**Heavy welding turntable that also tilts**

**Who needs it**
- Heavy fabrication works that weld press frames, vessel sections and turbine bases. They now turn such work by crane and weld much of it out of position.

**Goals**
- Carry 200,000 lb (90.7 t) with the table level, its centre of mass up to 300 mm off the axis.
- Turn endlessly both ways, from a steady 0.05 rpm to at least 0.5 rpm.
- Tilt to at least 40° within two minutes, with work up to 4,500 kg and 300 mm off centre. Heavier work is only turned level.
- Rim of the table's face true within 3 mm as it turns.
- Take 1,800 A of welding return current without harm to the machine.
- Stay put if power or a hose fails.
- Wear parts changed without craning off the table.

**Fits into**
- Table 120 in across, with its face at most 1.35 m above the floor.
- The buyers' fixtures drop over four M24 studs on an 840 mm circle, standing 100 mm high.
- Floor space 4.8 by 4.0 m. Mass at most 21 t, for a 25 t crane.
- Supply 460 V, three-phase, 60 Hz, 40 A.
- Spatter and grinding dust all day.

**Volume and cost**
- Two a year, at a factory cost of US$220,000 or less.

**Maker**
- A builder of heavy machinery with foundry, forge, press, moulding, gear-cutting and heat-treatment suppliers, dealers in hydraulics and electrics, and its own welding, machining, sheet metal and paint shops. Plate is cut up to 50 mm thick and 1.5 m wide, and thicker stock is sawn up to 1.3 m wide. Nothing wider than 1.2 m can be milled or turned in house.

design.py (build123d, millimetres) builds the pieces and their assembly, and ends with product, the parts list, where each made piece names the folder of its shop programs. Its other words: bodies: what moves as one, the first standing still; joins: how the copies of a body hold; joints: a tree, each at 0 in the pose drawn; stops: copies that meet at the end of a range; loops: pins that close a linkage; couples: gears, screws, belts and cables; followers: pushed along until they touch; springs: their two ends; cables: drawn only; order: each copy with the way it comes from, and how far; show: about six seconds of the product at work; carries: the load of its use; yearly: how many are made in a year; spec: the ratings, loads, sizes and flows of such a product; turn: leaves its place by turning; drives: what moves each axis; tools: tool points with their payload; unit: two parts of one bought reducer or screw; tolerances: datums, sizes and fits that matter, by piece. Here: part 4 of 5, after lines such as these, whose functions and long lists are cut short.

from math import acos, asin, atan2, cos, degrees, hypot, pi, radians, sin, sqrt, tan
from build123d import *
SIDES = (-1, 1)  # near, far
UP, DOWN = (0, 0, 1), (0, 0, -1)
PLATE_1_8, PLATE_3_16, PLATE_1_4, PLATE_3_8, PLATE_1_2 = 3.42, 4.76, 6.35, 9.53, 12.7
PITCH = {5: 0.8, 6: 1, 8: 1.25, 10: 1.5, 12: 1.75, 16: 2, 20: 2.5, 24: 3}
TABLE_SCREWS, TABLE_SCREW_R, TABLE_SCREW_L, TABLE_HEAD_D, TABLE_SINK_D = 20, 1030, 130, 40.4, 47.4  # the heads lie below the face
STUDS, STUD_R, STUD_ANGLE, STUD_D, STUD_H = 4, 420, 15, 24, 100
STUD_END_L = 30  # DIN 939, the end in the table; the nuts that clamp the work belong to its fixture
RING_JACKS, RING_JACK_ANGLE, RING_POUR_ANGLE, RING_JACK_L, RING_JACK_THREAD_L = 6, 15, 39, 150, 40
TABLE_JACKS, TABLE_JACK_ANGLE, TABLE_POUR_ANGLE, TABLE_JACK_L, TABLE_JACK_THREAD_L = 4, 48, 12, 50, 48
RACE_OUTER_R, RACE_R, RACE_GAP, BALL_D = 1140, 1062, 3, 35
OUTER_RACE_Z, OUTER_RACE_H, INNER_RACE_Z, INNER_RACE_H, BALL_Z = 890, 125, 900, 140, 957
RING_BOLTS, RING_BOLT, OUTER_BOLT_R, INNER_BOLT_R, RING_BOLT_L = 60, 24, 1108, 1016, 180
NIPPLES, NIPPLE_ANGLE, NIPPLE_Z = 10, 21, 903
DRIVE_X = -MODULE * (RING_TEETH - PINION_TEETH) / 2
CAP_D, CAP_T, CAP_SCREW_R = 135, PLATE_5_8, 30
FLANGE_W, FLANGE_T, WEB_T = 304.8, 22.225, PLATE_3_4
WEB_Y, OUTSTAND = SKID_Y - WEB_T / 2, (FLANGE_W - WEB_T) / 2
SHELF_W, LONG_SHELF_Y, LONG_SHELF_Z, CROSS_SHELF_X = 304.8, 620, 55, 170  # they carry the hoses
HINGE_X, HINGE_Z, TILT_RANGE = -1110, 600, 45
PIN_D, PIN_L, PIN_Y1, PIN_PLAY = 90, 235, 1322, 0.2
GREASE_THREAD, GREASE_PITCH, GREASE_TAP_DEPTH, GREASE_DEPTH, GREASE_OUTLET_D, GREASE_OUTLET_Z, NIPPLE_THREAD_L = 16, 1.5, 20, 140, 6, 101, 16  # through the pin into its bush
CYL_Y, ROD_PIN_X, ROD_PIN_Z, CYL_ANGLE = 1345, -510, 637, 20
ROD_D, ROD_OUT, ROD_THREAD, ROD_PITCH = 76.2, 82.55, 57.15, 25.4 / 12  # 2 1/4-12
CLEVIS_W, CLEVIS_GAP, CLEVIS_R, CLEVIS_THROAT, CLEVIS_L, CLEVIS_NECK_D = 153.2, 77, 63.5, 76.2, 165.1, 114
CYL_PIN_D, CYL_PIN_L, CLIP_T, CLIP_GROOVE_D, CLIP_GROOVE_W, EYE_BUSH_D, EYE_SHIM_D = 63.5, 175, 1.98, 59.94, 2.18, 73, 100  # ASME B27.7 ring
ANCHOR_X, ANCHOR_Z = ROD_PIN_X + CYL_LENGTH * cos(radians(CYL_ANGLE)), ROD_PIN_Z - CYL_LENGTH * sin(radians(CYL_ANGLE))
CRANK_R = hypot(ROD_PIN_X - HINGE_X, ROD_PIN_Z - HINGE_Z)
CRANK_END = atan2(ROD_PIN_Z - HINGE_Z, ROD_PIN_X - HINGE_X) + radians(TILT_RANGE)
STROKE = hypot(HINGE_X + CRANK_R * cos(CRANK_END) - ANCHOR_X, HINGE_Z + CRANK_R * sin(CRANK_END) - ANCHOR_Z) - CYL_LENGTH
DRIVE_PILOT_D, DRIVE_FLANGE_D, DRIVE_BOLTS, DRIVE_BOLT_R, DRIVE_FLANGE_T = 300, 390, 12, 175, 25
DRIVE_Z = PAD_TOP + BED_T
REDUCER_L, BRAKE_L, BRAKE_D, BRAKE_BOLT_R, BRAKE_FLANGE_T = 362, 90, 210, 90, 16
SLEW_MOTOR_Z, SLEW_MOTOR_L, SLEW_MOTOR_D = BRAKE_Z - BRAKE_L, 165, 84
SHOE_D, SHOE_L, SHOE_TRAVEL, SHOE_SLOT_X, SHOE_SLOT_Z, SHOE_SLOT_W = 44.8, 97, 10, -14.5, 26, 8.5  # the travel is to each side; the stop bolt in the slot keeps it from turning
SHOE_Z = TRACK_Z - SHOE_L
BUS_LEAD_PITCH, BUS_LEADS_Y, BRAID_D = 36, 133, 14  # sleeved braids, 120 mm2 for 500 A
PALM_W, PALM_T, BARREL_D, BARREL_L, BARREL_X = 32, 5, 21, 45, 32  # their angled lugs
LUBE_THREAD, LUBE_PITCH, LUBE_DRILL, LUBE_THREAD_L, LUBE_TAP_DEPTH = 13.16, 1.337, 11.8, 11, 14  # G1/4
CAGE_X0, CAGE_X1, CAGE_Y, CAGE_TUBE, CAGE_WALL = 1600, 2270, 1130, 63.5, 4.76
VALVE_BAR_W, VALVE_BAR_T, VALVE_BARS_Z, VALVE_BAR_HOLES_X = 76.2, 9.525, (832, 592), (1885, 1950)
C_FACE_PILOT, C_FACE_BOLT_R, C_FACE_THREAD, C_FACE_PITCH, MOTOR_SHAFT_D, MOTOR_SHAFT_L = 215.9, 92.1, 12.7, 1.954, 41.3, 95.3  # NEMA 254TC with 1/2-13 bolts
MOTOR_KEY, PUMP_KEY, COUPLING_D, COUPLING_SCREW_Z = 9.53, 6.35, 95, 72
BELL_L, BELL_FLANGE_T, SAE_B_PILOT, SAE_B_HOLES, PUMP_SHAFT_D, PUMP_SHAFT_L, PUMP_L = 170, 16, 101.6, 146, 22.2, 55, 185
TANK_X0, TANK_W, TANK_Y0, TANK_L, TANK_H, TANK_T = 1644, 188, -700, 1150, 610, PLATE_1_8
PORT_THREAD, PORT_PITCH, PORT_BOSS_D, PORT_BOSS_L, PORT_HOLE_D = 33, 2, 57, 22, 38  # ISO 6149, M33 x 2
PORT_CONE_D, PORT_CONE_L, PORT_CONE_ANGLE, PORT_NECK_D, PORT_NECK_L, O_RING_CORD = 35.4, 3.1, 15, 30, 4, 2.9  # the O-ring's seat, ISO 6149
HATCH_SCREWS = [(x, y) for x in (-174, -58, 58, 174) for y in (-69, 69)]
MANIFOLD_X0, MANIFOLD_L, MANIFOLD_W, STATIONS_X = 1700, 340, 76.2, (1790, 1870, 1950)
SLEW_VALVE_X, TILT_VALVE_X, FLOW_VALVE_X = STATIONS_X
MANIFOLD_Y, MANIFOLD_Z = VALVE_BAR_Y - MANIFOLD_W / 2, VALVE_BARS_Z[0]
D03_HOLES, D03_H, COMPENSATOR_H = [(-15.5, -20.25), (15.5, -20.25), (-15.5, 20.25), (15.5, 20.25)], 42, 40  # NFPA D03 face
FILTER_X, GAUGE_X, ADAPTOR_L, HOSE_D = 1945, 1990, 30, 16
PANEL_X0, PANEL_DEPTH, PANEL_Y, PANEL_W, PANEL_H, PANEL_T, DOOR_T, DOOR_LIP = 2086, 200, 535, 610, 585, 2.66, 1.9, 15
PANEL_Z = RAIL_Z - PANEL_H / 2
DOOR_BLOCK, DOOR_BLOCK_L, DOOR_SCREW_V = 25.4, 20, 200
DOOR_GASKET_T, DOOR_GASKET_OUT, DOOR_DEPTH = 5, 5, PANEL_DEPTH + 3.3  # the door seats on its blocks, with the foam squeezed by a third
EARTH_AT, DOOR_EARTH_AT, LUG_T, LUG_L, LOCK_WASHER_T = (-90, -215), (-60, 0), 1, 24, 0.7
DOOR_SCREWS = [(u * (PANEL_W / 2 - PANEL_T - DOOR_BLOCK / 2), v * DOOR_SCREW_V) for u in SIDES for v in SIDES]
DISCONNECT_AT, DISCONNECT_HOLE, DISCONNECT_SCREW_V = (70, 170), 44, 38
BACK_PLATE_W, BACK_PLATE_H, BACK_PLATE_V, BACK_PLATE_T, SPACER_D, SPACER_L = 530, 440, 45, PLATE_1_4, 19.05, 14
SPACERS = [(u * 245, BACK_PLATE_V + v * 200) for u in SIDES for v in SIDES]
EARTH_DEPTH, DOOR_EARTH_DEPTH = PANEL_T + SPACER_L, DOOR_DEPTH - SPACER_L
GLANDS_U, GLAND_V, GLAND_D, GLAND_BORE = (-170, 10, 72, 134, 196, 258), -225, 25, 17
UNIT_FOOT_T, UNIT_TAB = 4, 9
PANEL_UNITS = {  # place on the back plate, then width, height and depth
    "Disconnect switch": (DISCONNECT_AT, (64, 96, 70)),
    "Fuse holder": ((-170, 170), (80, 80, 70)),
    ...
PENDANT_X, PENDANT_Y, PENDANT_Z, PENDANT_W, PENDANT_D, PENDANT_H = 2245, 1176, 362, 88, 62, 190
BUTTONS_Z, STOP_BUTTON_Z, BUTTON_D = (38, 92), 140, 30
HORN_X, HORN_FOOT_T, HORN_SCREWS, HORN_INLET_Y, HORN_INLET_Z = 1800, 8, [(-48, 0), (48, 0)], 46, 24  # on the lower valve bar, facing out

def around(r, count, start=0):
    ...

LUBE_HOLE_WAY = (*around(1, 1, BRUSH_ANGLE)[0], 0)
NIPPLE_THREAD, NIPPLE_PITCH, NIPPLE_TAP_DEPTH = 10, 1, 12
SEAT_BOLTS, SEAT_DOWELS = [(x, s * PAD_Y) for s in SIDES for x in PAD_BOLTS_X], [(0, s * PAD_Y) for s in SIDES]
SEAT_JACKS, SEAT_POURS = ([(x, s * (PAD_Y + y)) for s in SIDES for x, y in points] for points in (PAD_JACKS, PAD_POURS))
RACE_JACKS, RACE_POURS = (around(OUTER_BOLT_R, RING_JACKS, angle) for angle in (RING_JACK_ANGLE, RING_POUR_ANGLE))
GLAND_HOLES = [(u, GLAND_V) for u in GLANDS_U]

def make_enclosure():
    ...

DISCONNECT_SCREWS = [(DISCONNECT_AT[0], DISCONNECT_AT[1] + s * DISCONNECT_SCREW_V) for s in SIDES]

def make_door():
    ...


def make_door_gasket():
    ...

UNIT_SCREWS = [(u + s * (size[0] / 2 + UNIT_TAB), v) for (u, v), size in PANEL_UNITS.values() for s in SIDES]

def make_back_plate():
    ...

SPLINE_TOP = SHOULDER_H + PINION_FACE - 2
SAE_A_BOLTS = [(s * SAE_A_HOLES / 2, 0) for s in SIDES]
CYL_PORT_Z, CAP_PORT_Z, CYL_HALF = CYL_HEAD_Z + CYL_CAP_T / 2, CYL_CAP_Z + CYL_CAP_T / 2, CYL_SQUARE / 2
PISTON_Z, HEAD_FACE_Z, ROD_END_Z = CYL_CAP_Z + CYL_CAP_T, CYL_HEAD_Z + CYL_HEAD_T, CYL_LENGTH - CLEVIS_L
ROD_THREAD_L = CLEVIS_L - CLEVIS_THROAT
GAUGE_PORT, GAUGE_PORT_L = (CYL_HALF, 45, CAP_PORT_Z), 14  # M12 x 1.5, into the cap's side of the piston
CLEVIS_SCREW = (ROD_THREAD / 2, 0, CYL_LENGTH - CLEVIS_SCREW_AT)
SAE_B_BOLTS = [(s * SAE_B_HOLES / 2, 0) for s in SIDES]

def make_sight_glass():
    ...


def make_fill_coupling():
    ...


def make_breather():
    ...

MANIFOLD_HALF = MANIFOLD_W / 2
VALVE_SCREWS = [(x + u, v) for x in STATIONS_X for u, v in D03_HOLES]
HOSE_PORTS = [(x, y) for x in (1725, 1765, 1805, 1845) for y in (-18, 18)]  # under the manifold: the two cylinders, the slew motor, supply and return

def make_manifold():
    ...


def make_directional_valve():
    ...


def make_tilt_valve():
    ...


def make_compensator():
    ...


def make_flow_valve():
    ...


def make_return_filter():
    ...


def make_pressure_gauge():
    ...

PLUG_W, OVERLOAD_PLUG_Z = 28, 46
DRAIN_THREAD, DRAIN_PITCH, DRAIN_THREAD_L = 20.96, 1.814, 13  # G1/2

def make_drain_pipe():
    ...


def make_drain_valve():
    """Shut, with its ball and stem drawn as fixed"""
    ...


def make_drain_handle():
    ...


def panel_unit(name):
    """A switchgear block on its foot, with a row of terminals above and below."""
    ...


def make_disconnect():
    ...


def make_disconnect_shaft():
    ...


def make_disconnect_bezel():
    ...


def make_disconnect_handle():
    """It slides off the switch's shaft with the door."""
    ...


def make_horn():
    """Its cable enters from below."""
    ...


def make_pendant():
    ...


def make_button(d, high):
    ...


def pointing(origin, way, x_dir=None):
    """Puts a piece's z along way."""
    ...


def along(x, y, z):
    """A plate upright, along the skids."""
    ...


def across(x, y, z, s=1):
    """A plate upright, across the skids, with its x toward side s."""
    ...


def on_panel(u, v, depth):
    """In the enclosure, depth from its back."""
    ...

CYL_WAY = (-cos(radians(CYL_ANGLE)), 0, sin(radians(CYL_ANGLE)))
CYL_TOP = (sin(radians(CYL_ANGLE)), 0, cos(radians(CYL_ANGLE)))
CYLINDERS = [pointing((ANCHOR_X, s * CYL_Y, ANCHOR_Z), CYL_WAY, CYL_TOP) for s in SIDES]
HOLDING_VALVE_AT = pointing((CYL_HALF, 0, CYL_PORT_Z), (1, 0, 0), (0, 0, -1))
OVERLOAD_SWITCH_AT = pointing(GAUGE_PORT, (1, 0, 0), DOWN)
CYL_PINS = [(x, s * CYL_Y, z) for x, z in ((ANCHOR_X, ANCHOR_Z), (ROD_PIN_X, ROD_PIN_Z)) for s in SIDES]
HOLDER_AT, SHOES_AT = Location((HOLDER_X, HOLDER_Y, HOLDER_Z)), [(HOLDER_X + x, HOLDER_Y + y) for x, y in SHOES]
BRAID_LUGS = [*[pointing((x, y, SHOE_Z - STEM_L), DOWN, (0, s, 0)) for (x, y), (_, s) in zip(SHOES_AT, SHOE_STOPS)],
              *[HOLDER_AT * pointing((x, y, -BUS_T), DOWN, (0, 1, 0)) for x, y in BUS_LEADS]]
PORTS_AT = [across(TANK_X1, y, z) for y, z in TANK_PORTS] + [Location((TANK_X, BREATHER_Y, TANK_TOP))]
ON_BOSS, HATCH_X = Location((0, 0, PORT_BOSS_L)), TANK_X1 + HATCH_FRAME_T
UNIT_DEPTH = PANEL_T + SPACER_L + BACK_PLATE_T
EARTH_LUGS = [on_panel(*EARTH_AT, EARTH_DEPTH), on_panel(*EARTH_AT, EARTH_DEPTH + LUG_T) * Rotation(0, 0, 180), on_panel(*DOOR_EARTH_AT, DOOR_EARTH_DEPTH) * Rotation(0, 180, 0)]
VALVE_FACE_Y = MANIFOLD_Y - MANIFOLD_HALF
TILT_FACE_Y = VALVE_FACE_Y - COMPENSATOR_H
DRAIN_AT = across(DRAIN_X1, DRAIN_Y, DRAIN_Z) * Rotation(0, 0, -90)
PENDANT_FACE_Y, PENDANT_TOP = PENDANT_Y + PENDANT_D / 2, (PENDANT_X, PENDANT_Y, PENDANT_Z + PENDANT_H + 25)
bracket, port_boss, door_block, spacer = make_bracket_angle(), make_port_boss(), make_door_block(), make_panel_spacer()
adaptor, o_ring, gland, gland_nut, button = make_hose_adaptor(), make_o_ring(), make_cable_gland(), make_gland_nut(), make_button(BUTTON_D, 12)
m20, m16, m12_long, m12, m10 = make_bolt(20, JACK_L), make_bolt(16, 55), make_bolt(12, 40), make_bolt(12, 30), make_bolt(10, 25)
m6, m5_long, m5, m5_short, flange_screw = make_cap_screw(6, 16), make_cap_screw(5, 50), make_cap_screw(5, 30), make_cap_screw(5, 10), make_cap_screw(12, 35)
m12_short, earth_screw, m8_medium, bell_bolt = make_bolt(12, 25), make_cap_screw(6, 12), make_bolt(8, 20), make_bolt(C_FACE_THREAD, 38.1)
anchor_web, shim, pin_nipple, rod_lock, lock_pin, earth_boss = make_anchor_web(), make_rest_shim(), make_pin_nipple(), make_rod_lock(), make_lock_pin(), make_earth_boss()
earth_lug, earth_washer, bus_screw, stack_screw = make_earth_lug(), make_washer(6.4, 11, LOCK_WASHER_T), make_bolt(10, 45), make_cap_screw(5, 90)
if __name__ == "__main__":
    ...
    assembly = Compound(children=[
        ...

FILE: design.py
        PORTS_AT[5] * ON_BOSS * make_sight_glass(),  # Sight glass-1
        PORTS_AT[6] * ON_BOSS * make_fill_coupling(),  # Fill coupling-1
        PORTS_AT[7] * ON_BOSS * make_breather(),  # Breather-1
        *[place * ON_BOSS * Location((0, 0, -O_RING_CORD / 2)) * o_ring for place in PORTS_AT],  # Port seal
        DRAIN_AT * make_drain_pipe(),  # Drain pipe-1
        DRAIN_AT * make_drain_valve(),  # Drain valve-1
        DRAIN_AT * make_drain_handle(),  # Drain handle-1
        Location((MANIFOLD_X0, MANIFOLD_Y, MANIFOLD_Z)) * make_manifold(),  # Manifold-1
        *[pointing((x, CAGE_Y, MANIFOLD_Z), (0, 1, 0)) * m10 for x in VALVE_BAR_HOLES_X],  # Manifold bolt
        along(SLEW_VALVE_X, VALVE_FACE_Y, MANIFOLD_Z) * make_directional_valve(),  # Directional valve-1
        along(TILT_VALVE_X, VALVE_FACE_Y, MANIFOLD_Z) * make_compensator(),  # Compensator-1
        along(TILT_VALVE_X, TILT_FACE_Y, MANIFOLD_Z) * make_tilt_valve(),  # Tilt valve-1
        along(FLOW_VALVE_X, VALVE_FACE_Y, MANIFOLD_Z) * make_flow_valve(),  # Flow valve-1
        *[along(x + u, VALVE_FACE_Y - D03_H, MANIFOLD_Z + v) * m5_long for x in (SLEW_VALVE_X, FLOW_VALVE_X) for u, v in D03_HOLES],  # Valve screw
        *[along(TILT_VALVE_X + u, TILT_FACE_Y - D03_H, MANIFOLD_Z + v) * stack_screw for u, v in D03_HOLES],  # Stack screw
        pointing((FILTER_X, MANIFOLD_Y, MANIFOLD_Z - MANIFOLD_HALF), DOWN) * make_return_filter(),  # Return filter-1
        Location((GAUGE_X, MANIFOLD_Y, MANIFOLD_Z + MANIFOLD_HALF)) * make_pressure_gauge(),  # Pressure gauge-1

        on_panel(0, 0, 0) * make_enclosure(),  # Enclosure-1
        *[on_panel(u, v, DOOR_DEPTH - DOOR_BLOCK_L) * door_block for u, v in DOOR_SCREWS],  # Door block
        *[on_panel(u, v, PANEL_T) * spacer for u, v in SPACERS],  # Panel spacer
        on_panel(*EARTH_AT, PANEL_T) * earth_boss,  # Earth boss-1
        on_panel(*DOOR_EARTH_AT, DOOR_EARTH_DEPTH) * earth_boss,  # Earth boss-2
        *[place * earth_lug for place in EARTH_LUGS],  # Earth lug
        *[place * Location((0, 0, LUG_T)) * earth_washer for place in EARTH_LUGS[1:]],  # Earth washer
        *[place * Location((0, 0, LUG_T + LOCK_WASHER_T)) * earth_screw for place in EARTH_LUGS[1:]],  # Earth screw
        on_panel(0, 0, UNIT_DEPTH - BACK_PLATE_T / 2) * make_back_plate(),  # Back plate-1
        *[on_panel(u, v, UNIT_DEPTH) * m6 for u, v in SPACERS],  # Back plate screw
        on_panel(*PANEL_UNITS["Fuse holder"][0], UNIT_DEPTH) * panel_unit("Fuse holder"),  # Fuse holder-1
        on_panel(*PANEL_UNITS["Contactor"][0], UNIT_DEPTH) * panel_unit("Contactor"),  # Contactor-1
        on_panel(*PANEL_UNITS["Transformer"][0], UNIT_DEPTH) * panel_unit("Transformer"),  # Transformer-1
        on_panel(*PANEL_UNITS["Safety relay"][0], UNIT_DEPTH) * panel_unit("Safety relay"),  # Safety relay-1
        on_panel(*PANEL_UNITS["Valve driver"][0], UNIT_DEPTH) * panel_unit("Valve driver"),  # Valve driver-1
        on_panel(*PANEL_UNITS["Logic relay"][0], UNIT_DEPTH) * panel_unit("Logic relay"),  # Logic relay-1
        on_panel(*PANEL_UNITS["Terminal strip"][0], UNIT_DEPTH) * panel_unit("Terminal strip"),  # Terminal strip-1
        *[on_panel(u, v, UNIT_DEPTH + UNIT_FOOT_T) * m5_short for u, v in UNIT_SCREWS],  # Unit screw
        *[across(PANEL_X0, PANEL_Y + u, PANEL_Z + v, -1) * gland for u, v in GLAND_HOLES],  # Cable gland
        *[on_panel(u, v, PANEL_T) * gland_nut for u, v in GLAND_HOLES],  # Gland nut
        across(PANEL_X0 + DOOR_DEPTH + DOOR_T, PANEL_Y, PANEL_Z, -1) * make_door(),  # Door-1
        on_panel(0, 0, DOOR_DEPTH - DOOR_GASKET_T / 2) * make_door_gasket(),  # Door gasket-1
        *[on_panel(u, v, DOOR_DEPTH + DOOR_T) * m6 for u, v in DOOR_SCREWS],  # Door screw
        on_panel(*DISCONNECT_AT, UNIT_DEPTH) * make_disconnect(),  # Disconnect switch-1
        on_panel(*DISCONNECT_AT, UNIT_DEPTH) * make_disconnect_shaft(),  # Disconnect shaft-1
        on_panel(*DISCONNECT_AT, DOOR_DEPTH) * make_disconnect_bezel(),  # Disconnect bezel-1
        on_panel(*DISCONNECT_AT, DOOR_DEPTH) * make_disconnect_handle(),  # Disconnect handle-1
        *[on_panel(u, v, DOOR_DEPTH + DOOR_T) * m5_short for u, v in DISCONNECT_SCREWS],  # Disconnect screw
        Location((PENDANT_X, PENDANT_Y, PENDANT_Z)) * make_pendant(),  # Pendant-1
        *[pointing((PENDANT_X, PENDANT_FACE_Y, PENDANT_Z + z), (0, 1, 0)) * button for z in BUTTONS_Z],  # Pendant button
        pointing((PENDANT_X - PENDANT_W / 2, PENDANT_Y, PENDANT_Z + STOP_BUTTON_Z), (-1, 0, 0)) * make_button(40, 22),  # Stop button-1
        pointing((HORN_X, CAGE_Y, VALVE_BARS_Z[1]), (0, 1, 0), (1, 0, 0)) * make_horn(),  # Horn-1
        *[pointing((HORN_X + x, CAGE_Y + HORN_FOOT_T, VALVE_BARS_Z[1]), (0, 1, 0)) * m6 for x, _ in HORN_SCREWS],  # Horn screw
    ])


# The product
GREY, RED, STEEL, DARK = "#66717b paint", "#c8202c paint", "steel", "blackened steel"
S235, S355, CAST, ALLOY, BRONZE = "mild steel S235", "structural steel S355", "cast steel", "alloy steel 42CrMo4", "phosphor bronze"


def made(material, finish, *names):
    return {name: {"folder": name.lower().replace(" ", "_"), "material": material, "finish": finish} for name in names}


def bought(name, finish, grams, *threads, material="steel"):
    return {"bought": name, "finish": finish, "material": material, "grams": grams, **({"threads": list(threads)} if threads else {})}


def thread(male, d, start, way, length, pitch=None):
    return {"male": male, "d": d, "pitch": pitch or PITCH[d], "from": list(start), "to": [a + b * length for a, b in zip(start, way)]}


def tapped(d, points, z, way, length):
    return [thread(False, d, (x, y, z), way, length) for x, y in points]


def copies(name, count, first=1):
    return [f"{name}-{k}" for k in range(first, first + count)]


def port_thread(length=18):
    return thread(True, PORT_THREAD, (0, 0, -PORT_NECK_L), DOWN, length - PORT_NECK_L, PORT_PITCH)


SLEWING_RING = "four-point ball slewing ring 2280 x 1904 x 150, internal gear module 16, 120 teeth, 55 HRC raceways, static 9000 kN and 4000 kN m"
REDUCER = "three-stage planetary reducer 100:1, 12 kN m, with splined output and eccentric flange"
BRAKE = "spring-applied, pressure-released multi-disc brake 110 N m"
SLEW_MOTOR = "orbital hydraulic motor 80 cm3, 160 N m at 140 bar, 480 rpm, with counterbalance, brake shuttle and 120 bar cross-port relief valves"
CYLINDER = "NFPA hydraulic tie-rod cylinder, bore 177.8 mm, rod 76.2 mm, stroke 381 mm, cap clevis, cushioned at both ends, 210 bar working, 345 bar static"
PENDANT = "pendant station 115 V with four-way switch for turn and tilt, speed dial with push to start, and emergency stop button"
COMPOUND, DAM = "metal-filled epoxy chocking resin, 160 MPa", "self-adhesive foam strip 10 x 25"
DRAIN_VALVE = "ball valve G1/2"
DISCONNECT = "disconnect switch 600 V 40 A with earth terminal, 8 mm square shaft and lockable door handle"

PIECES = {
    **made(S355, GREY, "Skid flange", "Skid web", "Front beam", "Rear beam", "Rest block", "Hinge stand", "Hinge cheek", "Stand rib", "Stand gusset", "Anchor shelf", "Anchor eye", "Anchor web", "Skid stiffener",
           "Deck half", "Floor half", "Drum half", "Side plate", "Rear wall", "Arm plate", "Far arm plate", "Arm end", "Rear rib", "Cross rib", "Hinge rib", "Wing cheek", "Wing foot", "Ear", "Ear block",
           "Hinge boss", "Drive pad", "Drive seat", "Adapter half", "Rod lock"),
    **made(S235, GREY, "Skid tab", "Skid closer", "Beam pad", "Long hose shelf", "Cross hose shelf", "Rest shim", "Keeper", "Switch bracket", "Striker", "Pinion cap", "Return post", "Post brace",
           "Grease block", "Lubricator cover", "Brush post", "Lower bearer", "Upper bearer", "Inner bearer", "Outer bearer", "Bearer cap", "Tray", "Cage post", "End rail", "Long rail", "Roof", "Upper valve bar",
           "Lower valve bar", "Bracket angle", "Bracket tie", "Cable hook", "Motor plate", "Tank floor", "Tank front", "Tank back", "Tank baffle", "Tank top", "Hatch frame", "Hatch", "Port boss", "Enclosure",
           "Door", "Door block", "Panel spacer", "Earth boss"),
    **made(S355, "zinc steel", "Hinge shim", "Eye shim"),
    **made(S355, RED, "Skid lug", "Deck lug"),
    **made(S235, "zinc steel", "Back plate"),
    **made(CAST, GREY, "Table", "Ring seat"),
    **made(ALLOY, DARK, "Hinge pin", "Eye bush"),
    **made(ALLOY, GREY, "Cylinder pin"),
    **made("phenolic laminate", "black plastic", "Shoe holder"),
    **made(ALLOY, STEEL, "Pinion"),
    **made(BRONZE, "bronze", "Hinge bush", "Return shoe"),
    **made("copper", "copper", "Bus bar"),
    **made("spring steel", DARK, "Shoe spring"),
    **made("rubber NBR", "black rubber", "Hatch gasket"),
    **made("foam", "black rubber", "Door gasket"),
    **{name: {"bought": size} for name, size in {
        "Keeper bolt": "ISO4017 M12x30", "Switch screw": "ISO4762 M5x30", "Jack screw": "ISO4017 M20x40", "Jack nut": "ISO4035 M20", "Reducer bolt": "ISO4017 M16x55", "Brake bolt": "ISO4017 M10x30",
        "Slew motor screw": "ISO4762 M12x35", "Cap bolt": "ISO4017 M12x40", "Inner washer": "ISO7089 M24", "Inner bolt": "ISO4017 M24x180", "Shoe stop bolt": "ISO4017 M8x20",
        "Braid bolt": "ISO4017 M12x25", "Bus bolt": "ISO4017 M12x40", "Work lead nut": "ISO4032 M12", "Cover bolt": "ISO4017 M8x16", "Motor bolt": "ISO4017 M12x40",
        "Pump screw": "ISO4762 M12x35", "Hatch bolt": "ISO4017 M8x20", "Manifold bolt": "ISO4017 M10x25", "Valve screw": "ISO4762 M5x50", "Back plate screw": "ISO4762 M6x16",
        "Unit screw": "ISO4762 M5x10", "Door screw": "ISO4762 M6x16", "Horn screw": "ISO4762 M6x16", "Disconnect screw": "ISO4762 M5x10", "Dowel": "ISO2338 16x70",
        "Shim bolt": "ISO4017 M8x16", "Clamp bolt": "ISO4017 M8x45", "Earth screw": "ISO4762 M6x12", "Coupling screw": "ISO4026 M8x20", "Clevis screw": "ISO4026 M12x35", "Seat bolt": "ISO4017 M20x80",
        "Seat jack screw": "ISO4017 M12x60", "Ring jack screw": "ISO4017 M16x150", "Table jack screw": "ISO4026 M20x50",
        "Holder bolt": "ISO4017 M10x140", "Bus screw": "ISO4017 M10x45", "Stack screw": "ISO4762 M5x90", "Port seal": "ORING 29.6x2.9"}.items()},
    "Outer washer": {"bought": "ISO7089 M24", "finish": DARK},
    "Outer bolt": {"bought": "ISO4017 M24x180", "finish": DARK},
    "Table screw": bought("countersunk socket screw ISO 10642 M20 x 130, 10.9", GREY, 335, thread(True, 20, (0, 0, -TABLE_SCREW_L), UP, 60)),
    "Stud": bought("stud DIN 939 M24 x 100, 10.9", "#7a4a30 paint", 420, thread(True, STUD_D, (0, 0, 0), DOWN, STUD_END_L)),
    "Lock pin": bought("ball-lock pin 10 x 102 with lanyard", "stainless steel", 90, material="stainless steel 304"),
    "Holder washer": bought("large washer ISO 7093 for M10", "zinc steel", 12),
    "Circlip": {**bought("external circlip ASME B27.7 for a 2 1/2 in shaft", DARK, 15, material="spring steel"), "flexible": True},
    "Grommet": bought("rubber grommet for a 60 mm hole", "black rubber", 20, material="rubber NBR"),
    "Pin nipple": bought("button-head grease nipple DIN 3404 M16 x 1.5", DARK, 40, thread(True, GREASE_THREAD, (0, 0, 0), DOWN, NIPPLE_THREAD_L, GREASE_PITCH)),
    "Hose clamp": bought("seven-line hose clamp bar", "black plastic", 250, material="PP"),

    **{name: bought("grease nipple DIN 71412 M10 x 1", DARK, 25, thread(True, NIPPLE_THREAD, (0, 0, 0), DOWN, 8, NIPPLE_PITCH)) for name in ("Grease nipple", "Clevis nipple")},
    "Lubricator": bought("self-powered single-point lubricator 250 cm3, 6 bar, G1/4", "grey plastic", 600, thread(True, LUBE_THREAD, (0, 0, 0), DOWN, LUBE_THREAD_L, LUBE_PITCH), material="PA6-GF30"),
    "Gear brush": bought("lubricating brush 100 x 30, G1/4", "black plastic", 90, thread(True, LUBE_THREAD, (0, 0, 0), DOWN, LUBE_THREAD_L, LUBE_PITCH), material="PA6"),
    **{name: bought(COMPOUND, GREY, grams, material="resin") for name, grams in (("Ring bed", 11500), ("Table bed", 14500), ("Seat bed", 650))},
    **{name: bought(DAM, GREY, 80, material="foam") for name in ("Inner ring dam", "Outer ring dam", "Inner table dam", "Outer table dam")},
    "Seat dam": bought(DAM, GREY, 9, material="foam"),
    "Slewing ring outer race": bought(SLEWING_RING, GREY, 530000, *tapped(16, RACE_JACKS, OUTER_RACE_H, DOWN, RING_JACK_THREAD_L),
                                      *[thread(False, NIPPLE_THREAD, (x * RACE_OUTER_R, y * RACE_OUTER_R, NIPPLE_Z - OUTER_RACE_Z), (-x, -y, 0), NIPPLE_TAP_DEPTH, NIPPLE_PITCH)
                                        for x, y in around(1, NIPPLES, NIPPLE_ANGLE)]),
    "Slewing ring geared race": bought(SLEWING_RING, DARK, 600000),
    "Slewing ring seal": bought(SLEWING_RING, "black rubber", 900, material="rubber NBR"),
    "Reducer housing": bought(REDUCER, GREY, 100000, *tapped(10, around(BRAKE_BOLT_R, 6, 30), -REDUCER_L, UP, 22)),
    "Reducer output": bought(REDUCER, STEEL, 60000, *tapped(12, around(CAP_SCREW_R, 3), SPLINE_TOP, DOWN, 30)),
    "Reducer input": bought(REDUCER, STEEL, 5000),
    "Brake housing": bought(BRAKE, GREY, 11000, *tapped(12, SAE_A_BOLTS, -BRAKE_L, UP, 24)),
    "Brake hub": bought(BRAKE, STEEL, 1700),
    "Slew motor": bought(SLEW_MOTOR, "black paint", 9000),
    "Slew motor shaft": bought(SLEW_MOTOR, STEEL, 1400),
    "Cylinder barrel": bought(CYLINDER, GREY, 108000, thread(False, PORT_THREAD, (CYL_HALF, 0, CYL_PORT_Z), (-1, 0, 0), 22, PORT_PITCH), thread(False, 12, GAUGE_PORT, (-1, 0, 0), GAUGE_PORT_L, 1.5)),
    "Cylinder rod": bought(CYLINDER, "chrome", 37000, thread(True, ROD_THREAD, (0, 0, ROD_END_Z), UP, ROD_THREAD_L, ROD_PITCH)),
    "Rod clevis": bought("NFPA rod clevis for a 2 1/2 in pin, 2 1/4-12 thread", GREY, 14500, thread(False, ROD_THREAD, (0, 0, ROD_END_Z), UP, ROD_THREAD_L, ROD_PITCH),
                         thread(False, 12, CLEVIS_SCREW, (1, 0, 0), (CLEVIS_NECK_D - ROD_THREAD) / 2)),
    "Holding valve": bought("dual counterbalance valve, 275 bar on the cap's side and 70 bar on the rod's, pilot ratio 8:1, on a swivel port fitting", GREY, 3800, port_thread()),
    "Level switch": bought("inductive proximity switch 115 V, 15 mm range, 40 x 40 x 118", "#4a5560 plastic", 250, material="PBT-GF30"),
    "Pump motor": bought("induction motor 15 hp (11.2 kW), 460 V, 1750 rpm, NEMA 254TC, fan cooled", "#7d8c9b paint", 125000,
                         *[thread(False, C_FACE_THREAD, (x, y, 0), DOWN, 22, C_FACE_PITCH) for x, y in around(C_FACE_BOLT_R, 4, 45)]),
    "Bell bolt": bought("hex bolt 1/2-13 UNC x 1 1/2 in, grade 5", "zinc steel", 50, thread(True, C_FACE_THREAD, (0, 0, 0), DOWN, 38.1, C_FACE_PITCH)),
    "Coupling": bought("jaw coupling, keyed bores 1 5/8 in and 7/8 in", DARK, 4000, thread(False, 8, (0, COUPLING_D / 2, COUPLING_SCREW_Z), (0, -1, 0), (COUPLING_D - MOTOR_SHAFT_D - MOTOR_KEY) / 2)),
    "Bell housing": bought("bell housing NEMA 254TC to SAE B with oil cooler and shaft fan, 90 W/K", DARK, 9000, *tapped(12, SAE_B_BOLTS, BELL_L, DOWN, 26), material="aluminium A356"),
    "Pump": bought("variable piston pump 25 cm3, 210 bar, load sensing, limited to 11 kW, SAE B", "black paint", 16000),
    "Suction strainer": bought("tank-mounted suction strainer M33 x 2", "zinc steel", 400, port_thread(PORT_BOSS_L)),
    "Hose adaptor": bought("hose adaptor ISO 6149 M33 x 2", "zinc steel", 200, port_thread()),
    "Sight glass": bought("oil sight glass with thermometer M33 x 2", "brass", 150, port_thread()),
    "Fill coupling": bought("flat-face quick coupling ISO 16028, male, M33 x 2", "zinc steel", 350, port_thread()),
    "Breather": bought("tank breather 10 micron, M33 x 2", "black plastic", 150, port_thread(), material="PA6"),
    "Drain pipe": bought("steel pipe nipple 1/2 in x 160, G1/2", GREY, 200, thread(True, DRAIN_THREAD, (0, 0, 0), DOWN, DRAIN_THREAD_L, DRAIN_PITCH), material=S235),
    "Drain valve": bought(DRAIN_VALVE, "nickel", 200, thread(False, DRAIN_THREAD, (0, 0, 0), DOWN, DRAIN_THREAD_L, DRAIN_PITCH)),
    "Drain handle": bought(DRAIN_VALVE, "#8c2030 plastic", 40),
    "Manifold": bought("three-station NFPA D03 manifold with load-sensing shuttles and relief valve 230 bar", DARK, 14000,
                       *[thread(False, 10, (x - MANIFOLD_X0, MANIFOLD_HALF, 0), (0, -1, 0), 20) for x in VALVE_BAR_HOLES_X],
                       *[thread(False, 5, (x - MANIFOLD_X0, -MANIFOLD_HALF, z), (0, 1, 0), 12) for x, z in VALVE_SCREWS],
                       thread(False, 20, (FILTER_X - MANIFOLD_X0, 0, -MANIFOLD_HALF), UP, 18, 1.5),
                       thread(False, 12, (GAUGE_X - MANIFOLD_X0, 0, MANIFOLD_HALF), DOWN, 14, 1.5)),
    "Directional valve": bought("4/3 solenoid valve NFPA D03, 115 V 30 W", DARK, 2000),
    "Tilt valve": bought("proportional 4/3 valve NFPA D03, 16 l/min at 10 bar, 24 V 20 W", DARK, 2000),
    "Compensator": bought("sandwich pressure compensator NFPA D03, 10 bar", DARK, 1100),
    "Overload switch": bought("hydraulic pressure switch 115 V with two set points, 15 and 200 bar, M12 x 1.5", "zinc steel", 150, thread(True, 12, (0, 0, 0), DOWN, 11, 1.5)),
    "Flow valve": bought("pressure-compensated proportional flow valve NFPA D03, 45 l/min, 24 V 20 W", DARK, 1800),
    "Return filter": bought("spin-on return filter 10 micron with bypass and indicator", "#b8c4d0 paint", 600, thread(True, 20, (0, 0, 0), DOWN, 14, 1.5)),
    "Pressure gauge": bought("pressure gauge 250 bar, 50 mm", "stainless steel", 150, thread(True, 12, (0, 0, 0), DOWN, 11, 1.5)),
    "Fuse holder": bought("three-pole fuse holder with class J fuses 600 V 35 A", "black plastic", 500, material="PBT-GF30 V0"),
    "Contactor": bought("contactor 460 V 32 A, 115 V coil, with overload relay set to 21 A", "grey plastic", 800, material="PBT-GF30 V0"),
    "Transformer": bought("control transformer 460 V to 115 V, 250 VA, fused", DARK, 4500),
    "Safety relay": bought("emergency stop safety relay 115 V with reset", "yellow plastic", 300, material="PC V0"),
    "Valve driver": bought("proportional valve driver with ramps, for three solenoids, 115 V in, 24 V 2 A out", "grey plastic", 250, material="PC V0"),
    "Logic relay": bought("programmable relay 115 V, 12 inputs, 6 relay outputs", "grey plastic", 250, material="PC V0"),
    "Terminal strip": bought("terminal strip 600 V 40 A with earth terminals", "grey plastic", 300, material="PA6 V0"),
    "Disconnect switch": bought(DISCONNECT, "grey plastic", 330, material="PBT-GF30 V0"),
    "Disconnect shaft": bought(DISCONNECT, "zinc steel", 110),
    "Disconnect bezel": bought(DISCONNECT, "black plastic", 70, *tapped(5, [(0, s * DISCONNECT_SCREW_V) for s in SIDES], 0, DOWN, 10), material="PBT-GF30 V0"),
    "Disconnect handle": bought(DISCONNECT, "#a9b4c0 plastic", 50, material="PBT-GF30 V0"),
    "Earth lug": bought("crimped ring lug M6 for 6 mm2", "nickel", 3, material="copper"),
    "Braid lug": bought("crimped tubular lug M12 for 120 mm2, angled 90 degrees", "nickel", 110, material="copper"),
    "Earth washer": bought("serrated lock washer DIN 6798 A 6.4", "zinc steel", 0.4, material="spring steel"),
    "Cable gland": bought("cable gland M25 x 1.5 with sealing insert to suit its cables", "black plastic", 25, thread(True, GLAND_D, (0, 0, 0), DOWN, 11, 1.5), material="PA6"),
    "Gland nut": bought("gland lock nut M25 x 1.5", "black plastic", 5, thread(False, GLAND_D, (0, 0, 0), UP, 6, 1.5), material="PA6"),
    "Pendant": bought(PENDANT, "#dfe5ea plastic", 700, material="PC V0"),
    "Pendant button": bought(PENDANT, "black plastic", 20, material="PC V0"),
    "Stop button": bought(PENDANT, "#7a2028 plastic", 40, material="PC V0"),
    "Horn": bought("electronic horn 115 V 10 VA, 110 dB at 1 m, IP66", "#7a2028 plastic", 350, material="PC V0"),
}
PIECES["Hinge pin"]["threads"] = [thread(False, GREASE_THREAD, (0, 0, PIN_L), DOWN, GREASE_TAP_DEPTH, GREASE_PITCH)]
PIECES["Cylinder pin"]["threads"] = [thread(False, NIPPLE_THREAD, (0, 0, CYL_PIN_L / 2), DOWN, NIPPLE_TAP_DEPTH, NIPPLE_PITCH)]


def welds(piece, *others):
    return [[piece, other, "weld"] for other in others]


# Welds are MIG fillets; the butt seams of deck, floor and drum, those of the webs on the drum, and those of the ears and their blocks, go right through. Beads and bevels are left out
# Hinge stands and cheeks are welded on both sides to three faces of the rear beam, and the flare grooves at its corners are filled
# Ring, table, seat and reducer bolts are of grade 10.9; cap, keeper, shim, stop, brake and motor screws are set with thread lock
JOINS = [
    *welds("Beam pad-1", "Front beam-1"), *welds("Long hose shelf-1", "Front beam-1", "Rear beam-1"), *welds("Cross hose shelf-1", "Skid flange-1", "Skid flange-2"),
    *welds("Skid lug-3", "Skid flange-3"), *welds("Skid lug-4", "Skid flange-3"), *welds("Switch bracket-1", "Rest block-2"),
    *welds("Deck half-1", "Deck half-2"), *welds("Floor half-1", "Floor half-2"), *welds("Drum half-1", "Drum half-2"), *welds("Striker-1", "Wing cheek-2"),
    *welds("Post brace-1", "Return post-1", "Deck half-2"), *welds("Deck half-2", "Return post-1", "Grease block-1", "Brush post-1"),
    *welds("Tray-1", "Inner bearer-1", "Outer bearer-1", *copies("Upper bearer", 2), *copies("Cage post", 4), "Motor plate-1", "Tank floor-1"),
    *welds("Roof-1", *copies("End rail", 2), *copies("Long rail", 2)),
    *welds("Upper valve bar-1", "Cage post-3", "Cage post-4"), *welds("Lower valve bar-1", "Cage post-3", "Cage post-4"), *welds("Cable hook-1", "End rail-2"),
    *welds("Tank front-1", "Tank floor-1", "Tank back-1", "Tank top-1", "Tank baffle-1", "Hatch frame-1", *copies("Port boss", 7)), *welds("Tank back-1", "Tank floor-1", "Tank top-1", "Tank baffle-1"),
    *welds("Port boss-8", "Tank top-1"), *welds("Drain pipe-1", "Outer bearer-1"), *welds("Enclosure-1", "Long rail-2", *copies("Door block", 4), *copies("Panel spacer", 4)),
    *welds("Earth boss-1", "Enclosure-1"), *welds("Earth boss-2", "Door-1"), ["Door gasket-1", "Door-1", "glue"],
]
ARM_PLATES = ["Arm plate-1", "Far arm plate-1"]
for k, arm in enumerate(ARM_PLATES, 1):
    deck, floor, web, side = f"Deck half-{k}", f"Floor half-{k}", f"Skid web-{k}", f"Side plate-{k}"
    lower, upper = f"Skid flange-{k}", f"Skid flange-{k + 2}"
    stiffeners, ribs = copies("Skid stiffener", 3, 3 * k - 2), [f"Rear rib-{k}", arm, *copies("Cross rib", 2, 2 * k - 1)]
    JOINS += [
        *welds(web, lower, upper, "Front beam-1", "Rear beam-1", *stiffeners, f"Stand gusset-{k}", f"Anchor shelf-{k}", f"Anchor shelf-{k + 2}"),
        *welds(lower, *stiffeners), *welds(upper, f"Skid tab-{k}", f"Skid lug-{k}", f"Skid closer-{k}", *stiffeners),
        *welds("Front beam-1", f"Rest block-{k}", f"Skid closer-{k}", f"Lower bearer-{k}", f"Upper bearer-{k}", f"Bracket angle-{k}"),
        *welds(f"Hinge stand-{k}", "Rear beam-1", f"Stand rib-{k}"), *welds(f"Stand gusset-{k}", f"Stand rib-{k}"), *welds(f"Anchor eye-{k}", f"Anchor shelf-{k}", f"Anchor shelf-{k + 2}"),
        *welds(f"Hinge cheek-{k}", "Rear beam-1"), *welds(f"Anchor web-{k}", web, f"Anchor eye-{k}", f"Anchor shelf-{k}", f"Anchor shelf-{k + 2}"),
        *welds(f"Anchor shelf-{k}", *stiffeners[1:]), *welds(f"Anchor shelf-{k + 2}", *stiffeners[1:]),
        *welds(deck, f"Drum half-{k}", side, "Rear wall-1", *ribs, f"Arm end-{k}", f"Wing cheek-{k}", f"Ear-{k}", f"Deck lug-{k}", "Ring seat-1", f"Drive pad-{k}"),
        *welds(floor, f"Drum half-{k}", side, "Rear wall-1", *ribs), *welds(f"Drum half-{k}", *ribs), *welds(f"Hinge rib-{k}", deck, floor, side, ribs[0]),
        *welds(side, f"Arm end-{k}", f"Wing foot-{k}", f"Ear block-{k}", f"Hinge boss-{k}", *ribs[2:]), *welds("Rear wall-1", ribs[0]),
        *welds(f"Arm end-{k}", arm, f"Wing cheek-{k}"), *welds(f"Wing foot-{k}", f"Wing cheek-{k}"), *welds(f"Ear-{k}", f"Ear block-{k}"),
        *welds(f"Upper bearer-{k}", f"Lower bearer-{k}", "Inner bearer-1", "Outer bearer-1", f"Bearer cap-{k + 2}"), *welds(f"Lower bearer-{k}", f"Bearer cap-{k}"),
        *welds(f"End rail-{k}", *copies("Cage post", 2, 2 * k - 1), *copies("Long rail", 2)), *welds("Bracket tie-1", f"Bracket angle-{k}"),
        [f"Hinge bush-{k}", f"Hinge boss-{k}", "press"], [f"Eye bush-{k}", f"Anchor eye-{k}", "press"], [f"Eye bush-{k + 2}", f"Ear-{k}", "press"],
    ]
JOINS += [[f"Dowel-{k}", piece, "press"] for k, piece in enumerate([*copies("Adapter half", 2), "Ring seat-1", "Ring seat-1", *copies("Drive pad", 2)], 1)]
JOINS += [[f"{edge} ring dam-1", "Ring seat-1", "glue"] for edge in ("Inner", "Outer")] + [[f"Seat dam-{k}", f"Drive pad-{k}", "glue"] for k in (1, 2)]
JOINS += [[f"{edge} table dam-1", half, "glue"] for edge in ("Inner", "Outer") for half in copies("Adapter half", 2)]
JOINS += [[lock, "Tray-1", "rests"] for lock in copies("Rod lock", 2)]
JOINS += [[f"Lock pin-{2 * k - j}", f"Rod lock-{k}", "snap"] for k in (1, 2) for j in (0, 1)]
JOINS += [[f"Circlip-{2 * k - j}", f"Cylinder pin-{k}", "snap"] for k in range(1, 5) for j in (0, 1)]

CARRIER_PLATES = [*copies("Deck half", 2), *copies("Floor half", 2), *copies("Drum half", 2), *copies("Side plate", 2), "Rear wall-1", *ARM_PLATES, *copies("Arm end", 2), *copies("Rear rib", 2), *copies("Hinge rib", 2),
                  *copies("Cross rib", 4), *copies("Wing cheek", 2), *copies("Wing foot", 2), "Striker-1", *copies("Ear", 2), *copies("Ear block", 2), *copies("Hinge boss", 2), *copies("Deck lug", 2),
                  "Ring seat-1", *copies("Drive pad", 2), "Return post-1", "Post brace-1", "Grease block-1", "Brush post-1"]
BODIES = {
    "base": ["Skid flange-1"],
    "carrier": [*CARRIER_PLATES, *copies("Rest shim", 2), *copies("Shim bolt", 4), *copies("Jack screw", 2), *copies("Jack nut", 2), *copies("Hinge bush", 2), *copies("Eye bush", 2, 3),
                "Inner ring dam-1", "Outer ring dam-1", "Ring bed-1", *copies("Ring jack screw", RING_JACKS), *copies("Seat dam", 2), *copies("Seat bed", 2), *copies("Seat jack screw", len(SEAT_JACKS)),
                "Drive seat-1", *copies("Seat bolt", len(SEAT_BOLTS)), "Reducer housing-1", *copies("Reducer bolt", DRIVE_BOLTS),
                "Brake housing-1", *copies("Brake bolt", 6), "Slew motor-1", *copies("Slew motor screw", 2), "Slewing ring outer race-1", "Slewing ring seal-1", *copies("Grease nipple", NIPPLES),
                *copies("Outer washer", RING_BOLTS), *copies("Outer bolt", RING_BOLTS), *copies("Dowel", 4, 3), "Shoe holder-1", *copies("Holder washer", 2), *copies("Holder bolt", 2), *copies("Shoe spring", 4), *copies("Shoe stop bolt", 4),
                "Bus bar-1", *copies("Bus screw", 2), *copies("Braid lug", 4, 5), *copies("Bus bolt", 4), *copies("Work lead nut", 4), "Lubricator-1", "Lubricator cover-1", "Cover bolt-1", "Gear brush-1"],
    "table": ["Slewing ring geared race-1", *copies("Adapter half", 2), *copies("Inner washer", RING_BOLTS), *copies("Inner bolt", RING_BOLTS), "Table-1", *copies("Table screw", TABLE_SCREWS), *copies("Stud", STUDS),
              *copies("Dowel", 2), "Inner table dam-1", "Outer table dam-1", "Table bed-1", *copies("Table jack screw", TABLE_JACKS)],
    "pinion": ["Reducer output-1", "Pinion-1", "Pinion cap-1", *copies("Cap bolt", 3)],
    "motor shaft": ["Slew motor shaft-1", "Brake hub-1", "Reducer input-1"],
    **{f"barrel {k}": [f"Cylinder barrel-{k}", f"Holding valve-{k}", f"Overload switch-{k}", f"Cylinder pin-{k}", f"Clevis nipple-{k}", *copies("Circlip", 2, 2 * k - 1)] for k in (1, 2)},
    **{f"rod {k}": [f"Cylinder rod-{k}", f"Rod clevis-{k}", f"Clevis screw-{k}", f"Cylinder pin-{k + 2}", f"Clevis nipple-{k + 2}", *copies("Circlip", 2, 2 * k + 3)] for k in (1, 2)},
    **{f"shoe {k}": [f"Return shoe-{k}", f"Braid lug-{k}", f"Braid bolt-{k}"] for k in range(1, 5)},
    "disconnect": ["Disconnect handle-1", "Disconnect shaft-1"],
    "pendant": ["Pendant-1", *copies("Pendant button", 2), "Stop button-1"],
}
BARREL_SWING = atan2(HINGE_Z + CRANK_R * sin(CRANK_END) - ANCHOR_Z, ANCHOR_X - HINGE_X - CRANK_R * cos(CRANK_END)) * 180 / pi - CYL_ANGLE
JOINTS = [
    {"name": "tilt", "type": "hinge", "on": "base", "moves": "carrier", "at": [HINGE_X, 0, HINGE_Z], "axis": [0, -1, 0], "range": [0, TILT_RANGE]},
    {"name": "turn", "type": "hinge", "on": "carrier", "moves": "table", "at": [0, 0, BALL_Z], "axis": UP},
    {"name": "pinion", "type": "hinge", "on": "carrier", "moves": "pinion", "at": [DRIVE_X, 0, DRIVE_Z], "axis": UP},
    {"name": "motor", "type": "hinge", "on": "carrier", "moves": "motor shaft", "at": [DRIVE_X, 0, SLEW_MOTOR_Z], "axis": UP},
    *[{"name": f"swing {k}", "type": "hinge", "on": "base", "moves": f"barrel {k}", "at": CYL_PINS[k - 1], "axis": [0, 1, 0], "range": [0, BARREL_SWING]} for k in (1, 2)],
    *[{"name": f"stroke {k}", "type": "slide", "on": f"barrel {k}", "moves": f"rod {k}", "at": CYL_PINS[k + 1], "axis": CYL_WAY, "range": [0, STROKE]} for k in (1, 2)],
    *[{"name": f"shoe {k}", "type": "slide", "on": "carrier", "moves": f"shoe {k}", "at": [x, y, SHOE_Z], "axis": UP, "range": [-SHOE_TRAVEL, 0]} for k, (x, y) in enumerate(SHOES_AT, 1)],  # and as far up, with wear
    {"name": "disconnect", "type": "hinge", "on": "base", "moves": "disconnect", "at": list(on_panel(*DISCONNECT_AT, DOOR_DEPTH).position), "axis": [1, 0, 0], "range": [0, 90]},
    {"name": "pendant", "type": "ball", "on": "base", "moves": "pendant", "at": PENDANT_TOP, "axis": UP, "slack": True},  # it hangs on its cable from the hook
]


def put(names, way, travel):
    return {"put": [names] if isinstance(names, str) else names, "from": list(way), "travel": travel}


def poured(*names):
    return {"put": list(names), "in_place": "poured"}


def each(names, way, travel):
    return [put(name, way, travel) for name in names]


def sideways(name, travel, inward=1, first=1):
    """A pair, each from its own side, or with inward -1 from the middle."""
    return [put(f"{name}-{first + k}", (0, s * inward, 0), travel) for k, s in enumerate(SIDES)]


FRONT, REAR, NEAR, FAR = (1, 0, 0), (-1, 0, 0), (0, -1, 0), (0, 1, 0)
FROM_RIM = [[0, 99, 0], [-700, 0, 0]]  # under the table, between the post and the hinge stand
TANK_STEPS = [
    {"put": ["Tank front-1"]}, put(["Hatch frame-1", *copies("Port boss", 7)], FRONT, 40), put("Tank floor-1", DOWN, 40), put("Tank baffle-1", UP, TANK_H), put("Tank back-1", UP, TANK_H + 20),
    put("Tank top-1", UP, 40), put("Port boss-8", UP, 40),
]
BASE_STEPS = [
    {"put": copies("Skid flange", 2)}, put(copies("Skid web", 2), UP, 100), put(["Front beam-1", "Rear beam-1", "Cross hose shelf-1"], UP, 600), put("Long hose shelf-1", UP, 600),
    put(copies("Skid stiffener", 6), UP, 600), put(copies("Anchor shelf", 2), UP, 600), put(copies("Anchor eye", 2), UP, 600), put(copies("Anchor web", 2), UP, 600),
    put(copies("Anchor shelf", 2, 3), UP, 300),
    put([*copies("Hinge stand", 2), *copies("Hinge cheek", 2)], UP, 600), put(copies("Stand rib", 2), UP, 950), put(copies("Stand gusset", 2), UP, 950), put(copies("Skid closer", 2), UP, 200),
    put(copies("Skid flange", 2, 3), UP, 450), put(copies("Skid tab", 2), REAR, 40), put([*copies("Skid lug", 4), *copies("Rest block", 2)], UP, 450),
    put("Switch bracket-1", UP, 450), put("Beam pad-1", FRONT, 40),
    put(copies("Lower bearer", 2), FRONT, 100), put(copies("Upper bearer", 2), FRONT, 800), put(["Inner bearer-1", "Outer bearer-1"], UP, 200), *each(copies("Bearer cap", 4), FRONT, 120),
    put("Drain pipe-1", FRONT, 200), put("Tray-1", UP, 300), put([*copies("Cage post", 4), "Motor plate-1"], UP, 300),
    {"group": "tank", "steps": TANK_STEPS}, put("@tank", UP, 800), put(["Upper valve bar-1", "Lower valve bar-1"], FAR, 60),
    put(copies("End rail", 2), UP, 100), put(copies("Long rail", 2), UP, 100),
    {"group": "enclosure", "steps": [{"put": ["Enclosure-1"]}, put([*copies("Panel spacer", 4), *copies("Door block", 4), "Earth boss-1"], FRONT, 220)]}, put("@enclosure", FRONT, 260),
    put("Cable hook-1", FAR, 60), put("Roof-1", UP, 60), put(copies("Bracket angle", 2), FRONT, 500), put("Bracket tie-1", UP, 700),
]
CARRIER_STEPS = [
    {"put": ["Deck half-1"]}, put("Deck half-2", FAR, 100), put("Ring seat-1", UP, 100), put(copies("Drive pad", 2), UP, 200), *each(copies("Drum half", 2), DOWN, 600),
    put(copies("Side plate", 2), DOWN, 700), put("Rear wall-1", DOWN, 600), put([*ARM_PLATES, *copies("Rear rib", 2)], DOWN, 600), put([*copies("Cross rib", 4), *copies("Hinge rib", 2)], DOWN, 600),
    put(copies("Arm end", 2), FRONT, 60), put(copies("Wing cheek", 2), DOWN, 600), put(copies("Wing foot", 2), DOWN, 500), put("Striker-1", FAR, 100),
    *sideways("Hinge boss", 200), *sideways("Ear block", 250), *sideways("Ear", 150), *each(copies("Floor half", 2), DOWN, 100),
    put([*copies("Deck lug", 2), "Return post-1", "Grease block-1", "Brush post-1"], UP, 450), put("Post brace-1", REAR, 200),
    *sideways("Hinge bush", 200), *sideways("Eye bush", 100, first=3),
    put(copies("Seat dam", 2), UP, 150), {"group": "seat", "steps": [{"put": ["Drive seat-1"]}, put(copies("Seat jack screw", len(SEAT_JACKS)), UP, 60)]},
    put("@seat", UP, 150), put(copies("Seat bolt", len(SEAT_BOLTS)), UP, 160),
    {"group": "drive", "steps": [
        {"put": ["Reducer housing-1", "Reducer output-1", "Reducer input-1"]}, put(["Brake housing-1", "Brake hub-1"], DOWN, 80), put(copies("Brake bolt", 6), DOWN, 100),
        put(["Slew motor-1", "Slew motor shaft-1"], DOWN, 80), put(copies("Slew motor screw", 2), DOWN, 200),
        put("Pinion-1", UP, 150), put("Pinion cap-1", UP, 40), put(copies("Cap bolt", 3), UP, 60)]},
    {"put": ["@drive"], "path": [[0, 0, -380], [150, 0, 0], [0, 0, -600]]},
    *[{"put": copies("Reducer bolt", DRIVE_BOLTS // 2, first), "path": [[0, 0, -160], [0, 200 * s, 0], [300, 0, 0], [0, 0, -700]]} for first, s in ((1, 1), (DRIVE_BOLTS // 2 + 1, -1))],
    put("Gear brush-1", LUBE_HOLE_WAY, 30), put(copies("Rest shim", 2), DOWN, 60), put(copies("Shim bolt", 4), DOWN, 60),
    *[{"group": f"jack {k}", "steps": [{"put": [f"Jack screw-{k}"]}, put(f"Jack nut-{k}", DOWN, 40)]} for k in (1, 2)],
    *[{"put": [f"@jack {k}"], "path": [[0, 0, 25], [0, 100 * s, 0]]} for k, s in enumerate(SIDES, 1)],
]
ORDER = [
    *BASE_STEPS, *sideways("Eye bush", 100, -1),
    *[{"group": f"cylinder {k}", "steps": [{"put": [f"Cylinder barrel-{k}", f"Cylinder rod-{k}"]}, put(f"Rod clevis-{k}", CYL_WAY, 100),
                                           put([f"Clevis screw-{k}", f"Holding valve-{k}", f"Overload switch-{k}"], CYL_TOP, 60)]} for k in (1, 2)],
    *[{"put": [f"@cylinder {k}"], "path": [[-150, 0, 55], [0, 0, 800]]} for k in (1, 2)], {"put": copies("Eye shim", 4), "path": [[25, 0, 70], [0, 0, 400]]},
    *[{"group": f"pin-{k}", "steps": [{"put": [f"Cylinder pin-{k}"]}, put(f"Clevis nipple-{k}", (0, s, 0), 30)]} for k, s in enumerate(SIDES, 1)],
    *sideways("@pin", 260, -1), *[{"put": [f"Circlip-{k}", f"Circlip-{k + 2}"], "path": [[0, 35 * s, 0], [0, 0, 400]]} for k, s in enumerate(SIDES, 1)],
    put("Level switch-1", UP, 100), put(copies("Switch screw", 4), UP, 100),
    put("Hose clamp-1", UP, 600), put(copies("Clamp bolt", 2), UP, 600),
    {"group": "carrier", "steps": CARRIER_STEPS}, put("@carrier", UP, 950), put(copies("Hinge shim", 2), UP, 420), *sideways("Hinge pin", 255), *sideways("Pin nipple", 40),
    *[{"put": [f"Keeper-{k}"], "path": [[0, 0, -15], [0, 80 * s, 0]]} for k, s in enumerate(SIDES, 1)], put(copies("Keeper bolt", 2), NEAR, 60), put(copies("Keeper bolt", 2, 3), FAR, 60),
    *sideways("Cylinder pin", 200, first=3), put(["Circlip-5", "Circlip-7"], NEAR, 30), put(["Circlip-6", "Circlip-8"], FAR, 30),
    *sideways("Clevis nipple", 30, first=3),
    {"group": "ring", "steps": [
        {"put": ["Slewing ring outer race-1", "Slewing ring geared race-1", "Slewing ring seal-1"]}, put(copies("Adapter half", 2), UP, 100),
        put(copies("Inner washer", RING_BOLTS), DOWN, 40), put(copies("Inner bolt", RING_BOLTS), DOWN, 200), put(copies("Ring jack screw", RING_JACKS), UP, 260)]},
    put(["Inner ring dam-1", "Outer ring dam-1"], UP, 300), put("@ring", UP, 300), put(copies("Outer washer", RING_BOLTS), UP, 150), put(copies("Outer bolt", RING_BOLTS), UP, 320),
    poured("Ring bed-1"), poured(*copies("Seat bed", 2)), put(copies("Dowel", 4, 3), UP, 400),
    *[put(f"Grease nipple-{k}", (x, y, 0), 40) for k, (x, y) in enumerate(around(1, NIPPLES, NIPPLE_ANGLE), 1)],
    put("Shoe holder-1", UP, 150), put(copies("Holder washer", 2), FRONT, 150), put(copies("Holder bolt", 2), FRONT, 150), put("Lubricator-1", FRONT, 30), put("Lubricator cover-1", UP, 135), put("Cover bolt-1", FAR, 40),
    put(["Inner table dam-1", "Outer table dam-1"], UP, 40), {"group": "table", "steps": [{"put": ["Table-1"]}, put(copies("Table jack screw", TABLE_JACKS), DOWN, 60)]},
    put("@table", UP, 100), put([*copies("Table screw", TABLE_SCREWS), *copies("Stud", STUDS)], UP, 150), poured("Table bed-1"), put(copies("Dowel", 2), UP, 150),
    {"put": copies("Return shoe", 4), "path": [[0, 0, -165], *FROM_RIM]},
    put(copies("Shoe stop bolt", 2), NEAR, 30), put(copies("Shoe stop bolt", 2, 3), FAR, 30), put(copies("Shoe spring", 4), DOWN, 100),
    {"group": "bus", "steps": [{"put": ["Bus bar-1"]}, put(copies("Braid lug", 4, 5), DOWN, 20), put(copies("Bus bolt", 4), DOWN, 50), put(copies("Work lead nut", 4), UP, 30)]},
    {"put": ["@bus"], "path": [[0, 0, -60], *FROM_RIM]}, {"put": copies("Bus screw", 2), "path": [[0, 0, -70], *FROM_RIM]},
    {"put": copies("Braid lug", 4), "path": [[0, 0, -50], *FROM_RIM]}, {"put": copies("Braid bolt", 4), "path": [[0, 0, -80], *FROM_RIM]},
    put(copies("Port seal", 7), FRONT, 20), put("Port seal-8", UP, 20),
    {"put": ["Breather-1"], "path": [[0, 0, 25], [200, 0, 0], [0, 0, -150], [0, -650, 0]]}, {"put": ["Fill coupling-1"], "path": [[40, 0, 0], [0, -650, 0]]},
    {"put": ["Suction strainer-1", *copies("Hose adaptor", 4), "Sight glass-1"], "path": [[180, 0, 0], [0, 0, 60], [0, -400, 0], [700, 0, 0]]},
    put("Grommet-1", UP, 30), put("Hatch gasket-1", FRONT, 750), put("Hatch-1", FRONT, 750), put(copies("Hatch bolt", len(HATCH_SCREWS)), FRONT, 750), put(["Drain valve-1", "Drain handle-1"], FRONT, 40),
    {"group": "valves", "steps": [
        {"put": ["Manifold-1"]}, put(["Directional valve-1", "Compensator-1", "Flow valve-1"], NEAR, 60), put("Tilt valve-1", NEAR, 60), put([*copies("Valve screw", 8), *copies("Stack screw", 4)], NEAR, 100),
        put("Return filter-1", DOWN, 60), put("Pressure gauge-1", UP, 40)]},
    {"put": ["@valves"], "path": [[0, -70, 0], [750, 0, 0]]}, put(copies("Manifold bolt", 2), FAR, 50), put("Horn-1", FAR, 100), put(copies("Horn screw", 2), FAR, 100),
    {"group": "pump set", "steps": [
        {"put": ["Pump motor-1"]}, put("Coupling-1", FAR, 80), put("Coupling screw-1", UP, 40), put("Bell housing-1", FAR, 200), put(copies("Bell bolt", 4), FAR, 200), put("Pump-1", FAR, 80), put(copies("Pump screw", 2), FAR, 230)]},
    {"put": ["@pump set"], "path": [[0, 0, 70], [0, -1000, 0]]}, *[{"put": copies("Motor bolt", 2, 2 * k + 1), "path": [[0, 0, 42], [25 * s, 0, 0], [0, 0, 32], [0, -700, 0]]} for k, s in enumerate(SIDES)],
    put(copies("Cable gland", 6), REAR, 40), put(copies("Gland nut", 6), FRONT, 220), put("Back plate-1", FRONT, 220),
    *each(["Earth lug-1", "Earth lug-2", "Earth washer-1"], FRONT, 220),
    put([*copies("Back plate screw", 4), "Earth screw-1", "Disconnect shaft-1", *[f"{name}-1" for name in PANEL_UNITS]], FRONT, 220), put(copies("Unit screw", len(UNIT_SCREWS)), FRONT, 220),
    {"group": "door", "steps": [{"put": ["Door-1"]}, *each(["Earth boss-2", "Earth lug-3", "Earth washer-2"], REAR, 60), put(["Door gasket-1", "Disconnect bezel-1", "Disconnect handle-1", "Earth screw-2"], REAR, 60), put(copies("Disconnect screw", 2), FRONT, 40)]},
    put("@door", FRONT, 120), put(copies("Door screw", 4), FRONT, 40),
    put(["Pendant-1", *copies("Pendant button", 2), "Stop button-1"], FAR, 200),
    *[{"group": f"lock {k}", "steps": [{"put": [f"Rod lock-{k}"]}, put(copies("Lock pin", 2, 2 * k - 1), FRONT, 120)]} for k in (1, 2)],
    *[{"put": [f"@lock {k}"], "path": [[0, 0, 80], [200, 0, 0]]} for k in (1, 2)],
]


def cable(d, finish, *corners):
    """A cable through corners (body, point), each rounded to a little over three diameters."""
    points = [Vector(point) for _, point in corners]
    ways = [(b - a).normalized() for a, b in zip(points, points[1:])]
    through = [[corners[0][0], points[0], ways[0]]]
    for (body, _), point, before, after in zip(corners[1:], points[1:], ways, ways[1:]):
        cut = 3.4 * d * tan(radians(before.get_angle(after)) / 2)
        through += [[body, point - before * cut, before], [body, point + after * cut, after]]
    return {"d": d, "finish": finish, "through": [[body, list(point), list(way)] for body, point, way in [*through, [corners[-1][0], points[-1], ways[-1]]]]}


def on(body, *points):
    return [(body, point) for point in points]


def inside(*points):
    """Points (across, up, depth) in the enclosure."""
    return on("base", *[on_panel(*point).position for point in points])


def from_terminals(u, depth=40):
    """From the terminal strip, out through the gland at u."""
    return inside((u, STRIP_V, depth), (u, GLAND_V, depth), (u, GLAND_V, -90))


def from_lug(k, straight):
    return on("base", *[(EARTH_LUGS[k] * Location((LUG_L + run, 0, LUG_T / 2))).position for run in (0, straight)])


def to_shelf(port, lane, z):
    """From a port of the manifold, over the front beam and down onto the long shelf."""
    x, y = HOSE_PORTS[port]
    return on("base", (x, MANIFOLD_Y + y, PORTS_Z), (x, MANIFOLD_Y + y, z), (x, lane, z), (DROP_X, lane, z), (DROP_X, lane, SHELF_HOSE_Z))


def cylinder_hose(k, j):
    """Its slack lies inside the skid; it rises between cylinder and flange, and arcs to the valve."""
    s, lane, x = SIDES[k], LANES[5 + j if k else 4 - j], CROSS_SHELF_X + 60 * j - 50
    valve = CYLINDERS[k] * HOLDING_VALVE_AT
    y, bay, low = s * (WEB_Y - OUTSTAND - 13), s * (WEB_Y - 60), FLANGE_T + PLATE_1_2 + HOSE_D / 2 + 1
    port, lead = ((valve * Location((u, 26 * s * (1 - 2 * j), 105))).position for u in (72, 140 + 50 * j))
    return cable(HOSE_D, HOSE_GREY, *to_shelf(2 * (1 - k) + j, lane, 495 - 25 * j),
                 *on("base", (x, lane, SHELF_HOSE_Z), (x, LONG_SHELF_Y + s * 230, SHELF_HOSE_Z), (x, LONG_SHELF_Y + s * 360, low), (x, bay, low), (x + 90, bay, 250), (x + 20, y, 420)),
                 *on(f"barrel {k + 1}", (x, y, 550), (x - 50, y - s * 40, 635), lead, port))


def motor_hose(d, start, lane, y, z):
    """It leaves the shelf where its free span is longest with the table level, and so goes slack in the tilt."""
    return cable(d, HOSE, *start, *on("base", (700, lane, SHELF_HOSE_Z)), *on("carrier", (-660, y, z), (DRIVE_X + 45, y, z)))


def solenoid_cable(u, x, s, face_y=VALVE_FACE_Y):
    plug = Vector(x, face_y - D03_H - 32, MANIFOLD_Z + s * 65)
    return cable(6, CORD, *from_terminals(u), *on("base", (PANEL_X0 - 90, PANEL_Y + u, plug.Z), (x, plug.Y - 70, plug.Z), plug))


def overload_cable(k):
    """Over the front beam, inside the skid and along the anchor's shelf to a cylinder's cap."""
    s, u, v, y, z = SIDES[k], GLANDS_U[2 + k], GLAND_V + 5.2, SIDES[k] * (WEB_Y - OUTSTAND - 10), 440
    plug, lead = ((CYLINDERS[k] * OVERLOAD_SWITCH_AT * Location((PLUG_W / 2 + run, 0, OVERLOAD_PLUG_Z))).position for run in (0, 60))
    return cable(6, CORD, *inside((u, STRIP_V, 50), (u, v, 50), (u, v, -75)), *on("base", (1950, PANEL_Y + u, 420), (1905, 915 + 30 * k, 412), (1572, 915 + 30 * k, z), (1572, y, z), (620, y, z)),
                 *on(f"barrel {k + 1}", lead, plug))

def braid(k, lead, drop):
    """A hanging loop from the lug of a shoe to one on the bus bar."""
    shoe, bus = ((BRAID_LUGS[j] * Location((BARREL_X, 0, BARREL_L))).position for j in (k - 1, 4 + lead))
    return cable(BRAID_D, CORD, *on(f"shoe {k}", shoe, (shoe.X, shoe.Y, shoe.Z - drop)), *on("carrier", (bus.X, bus.Y, shoe.Z - drop), bus))
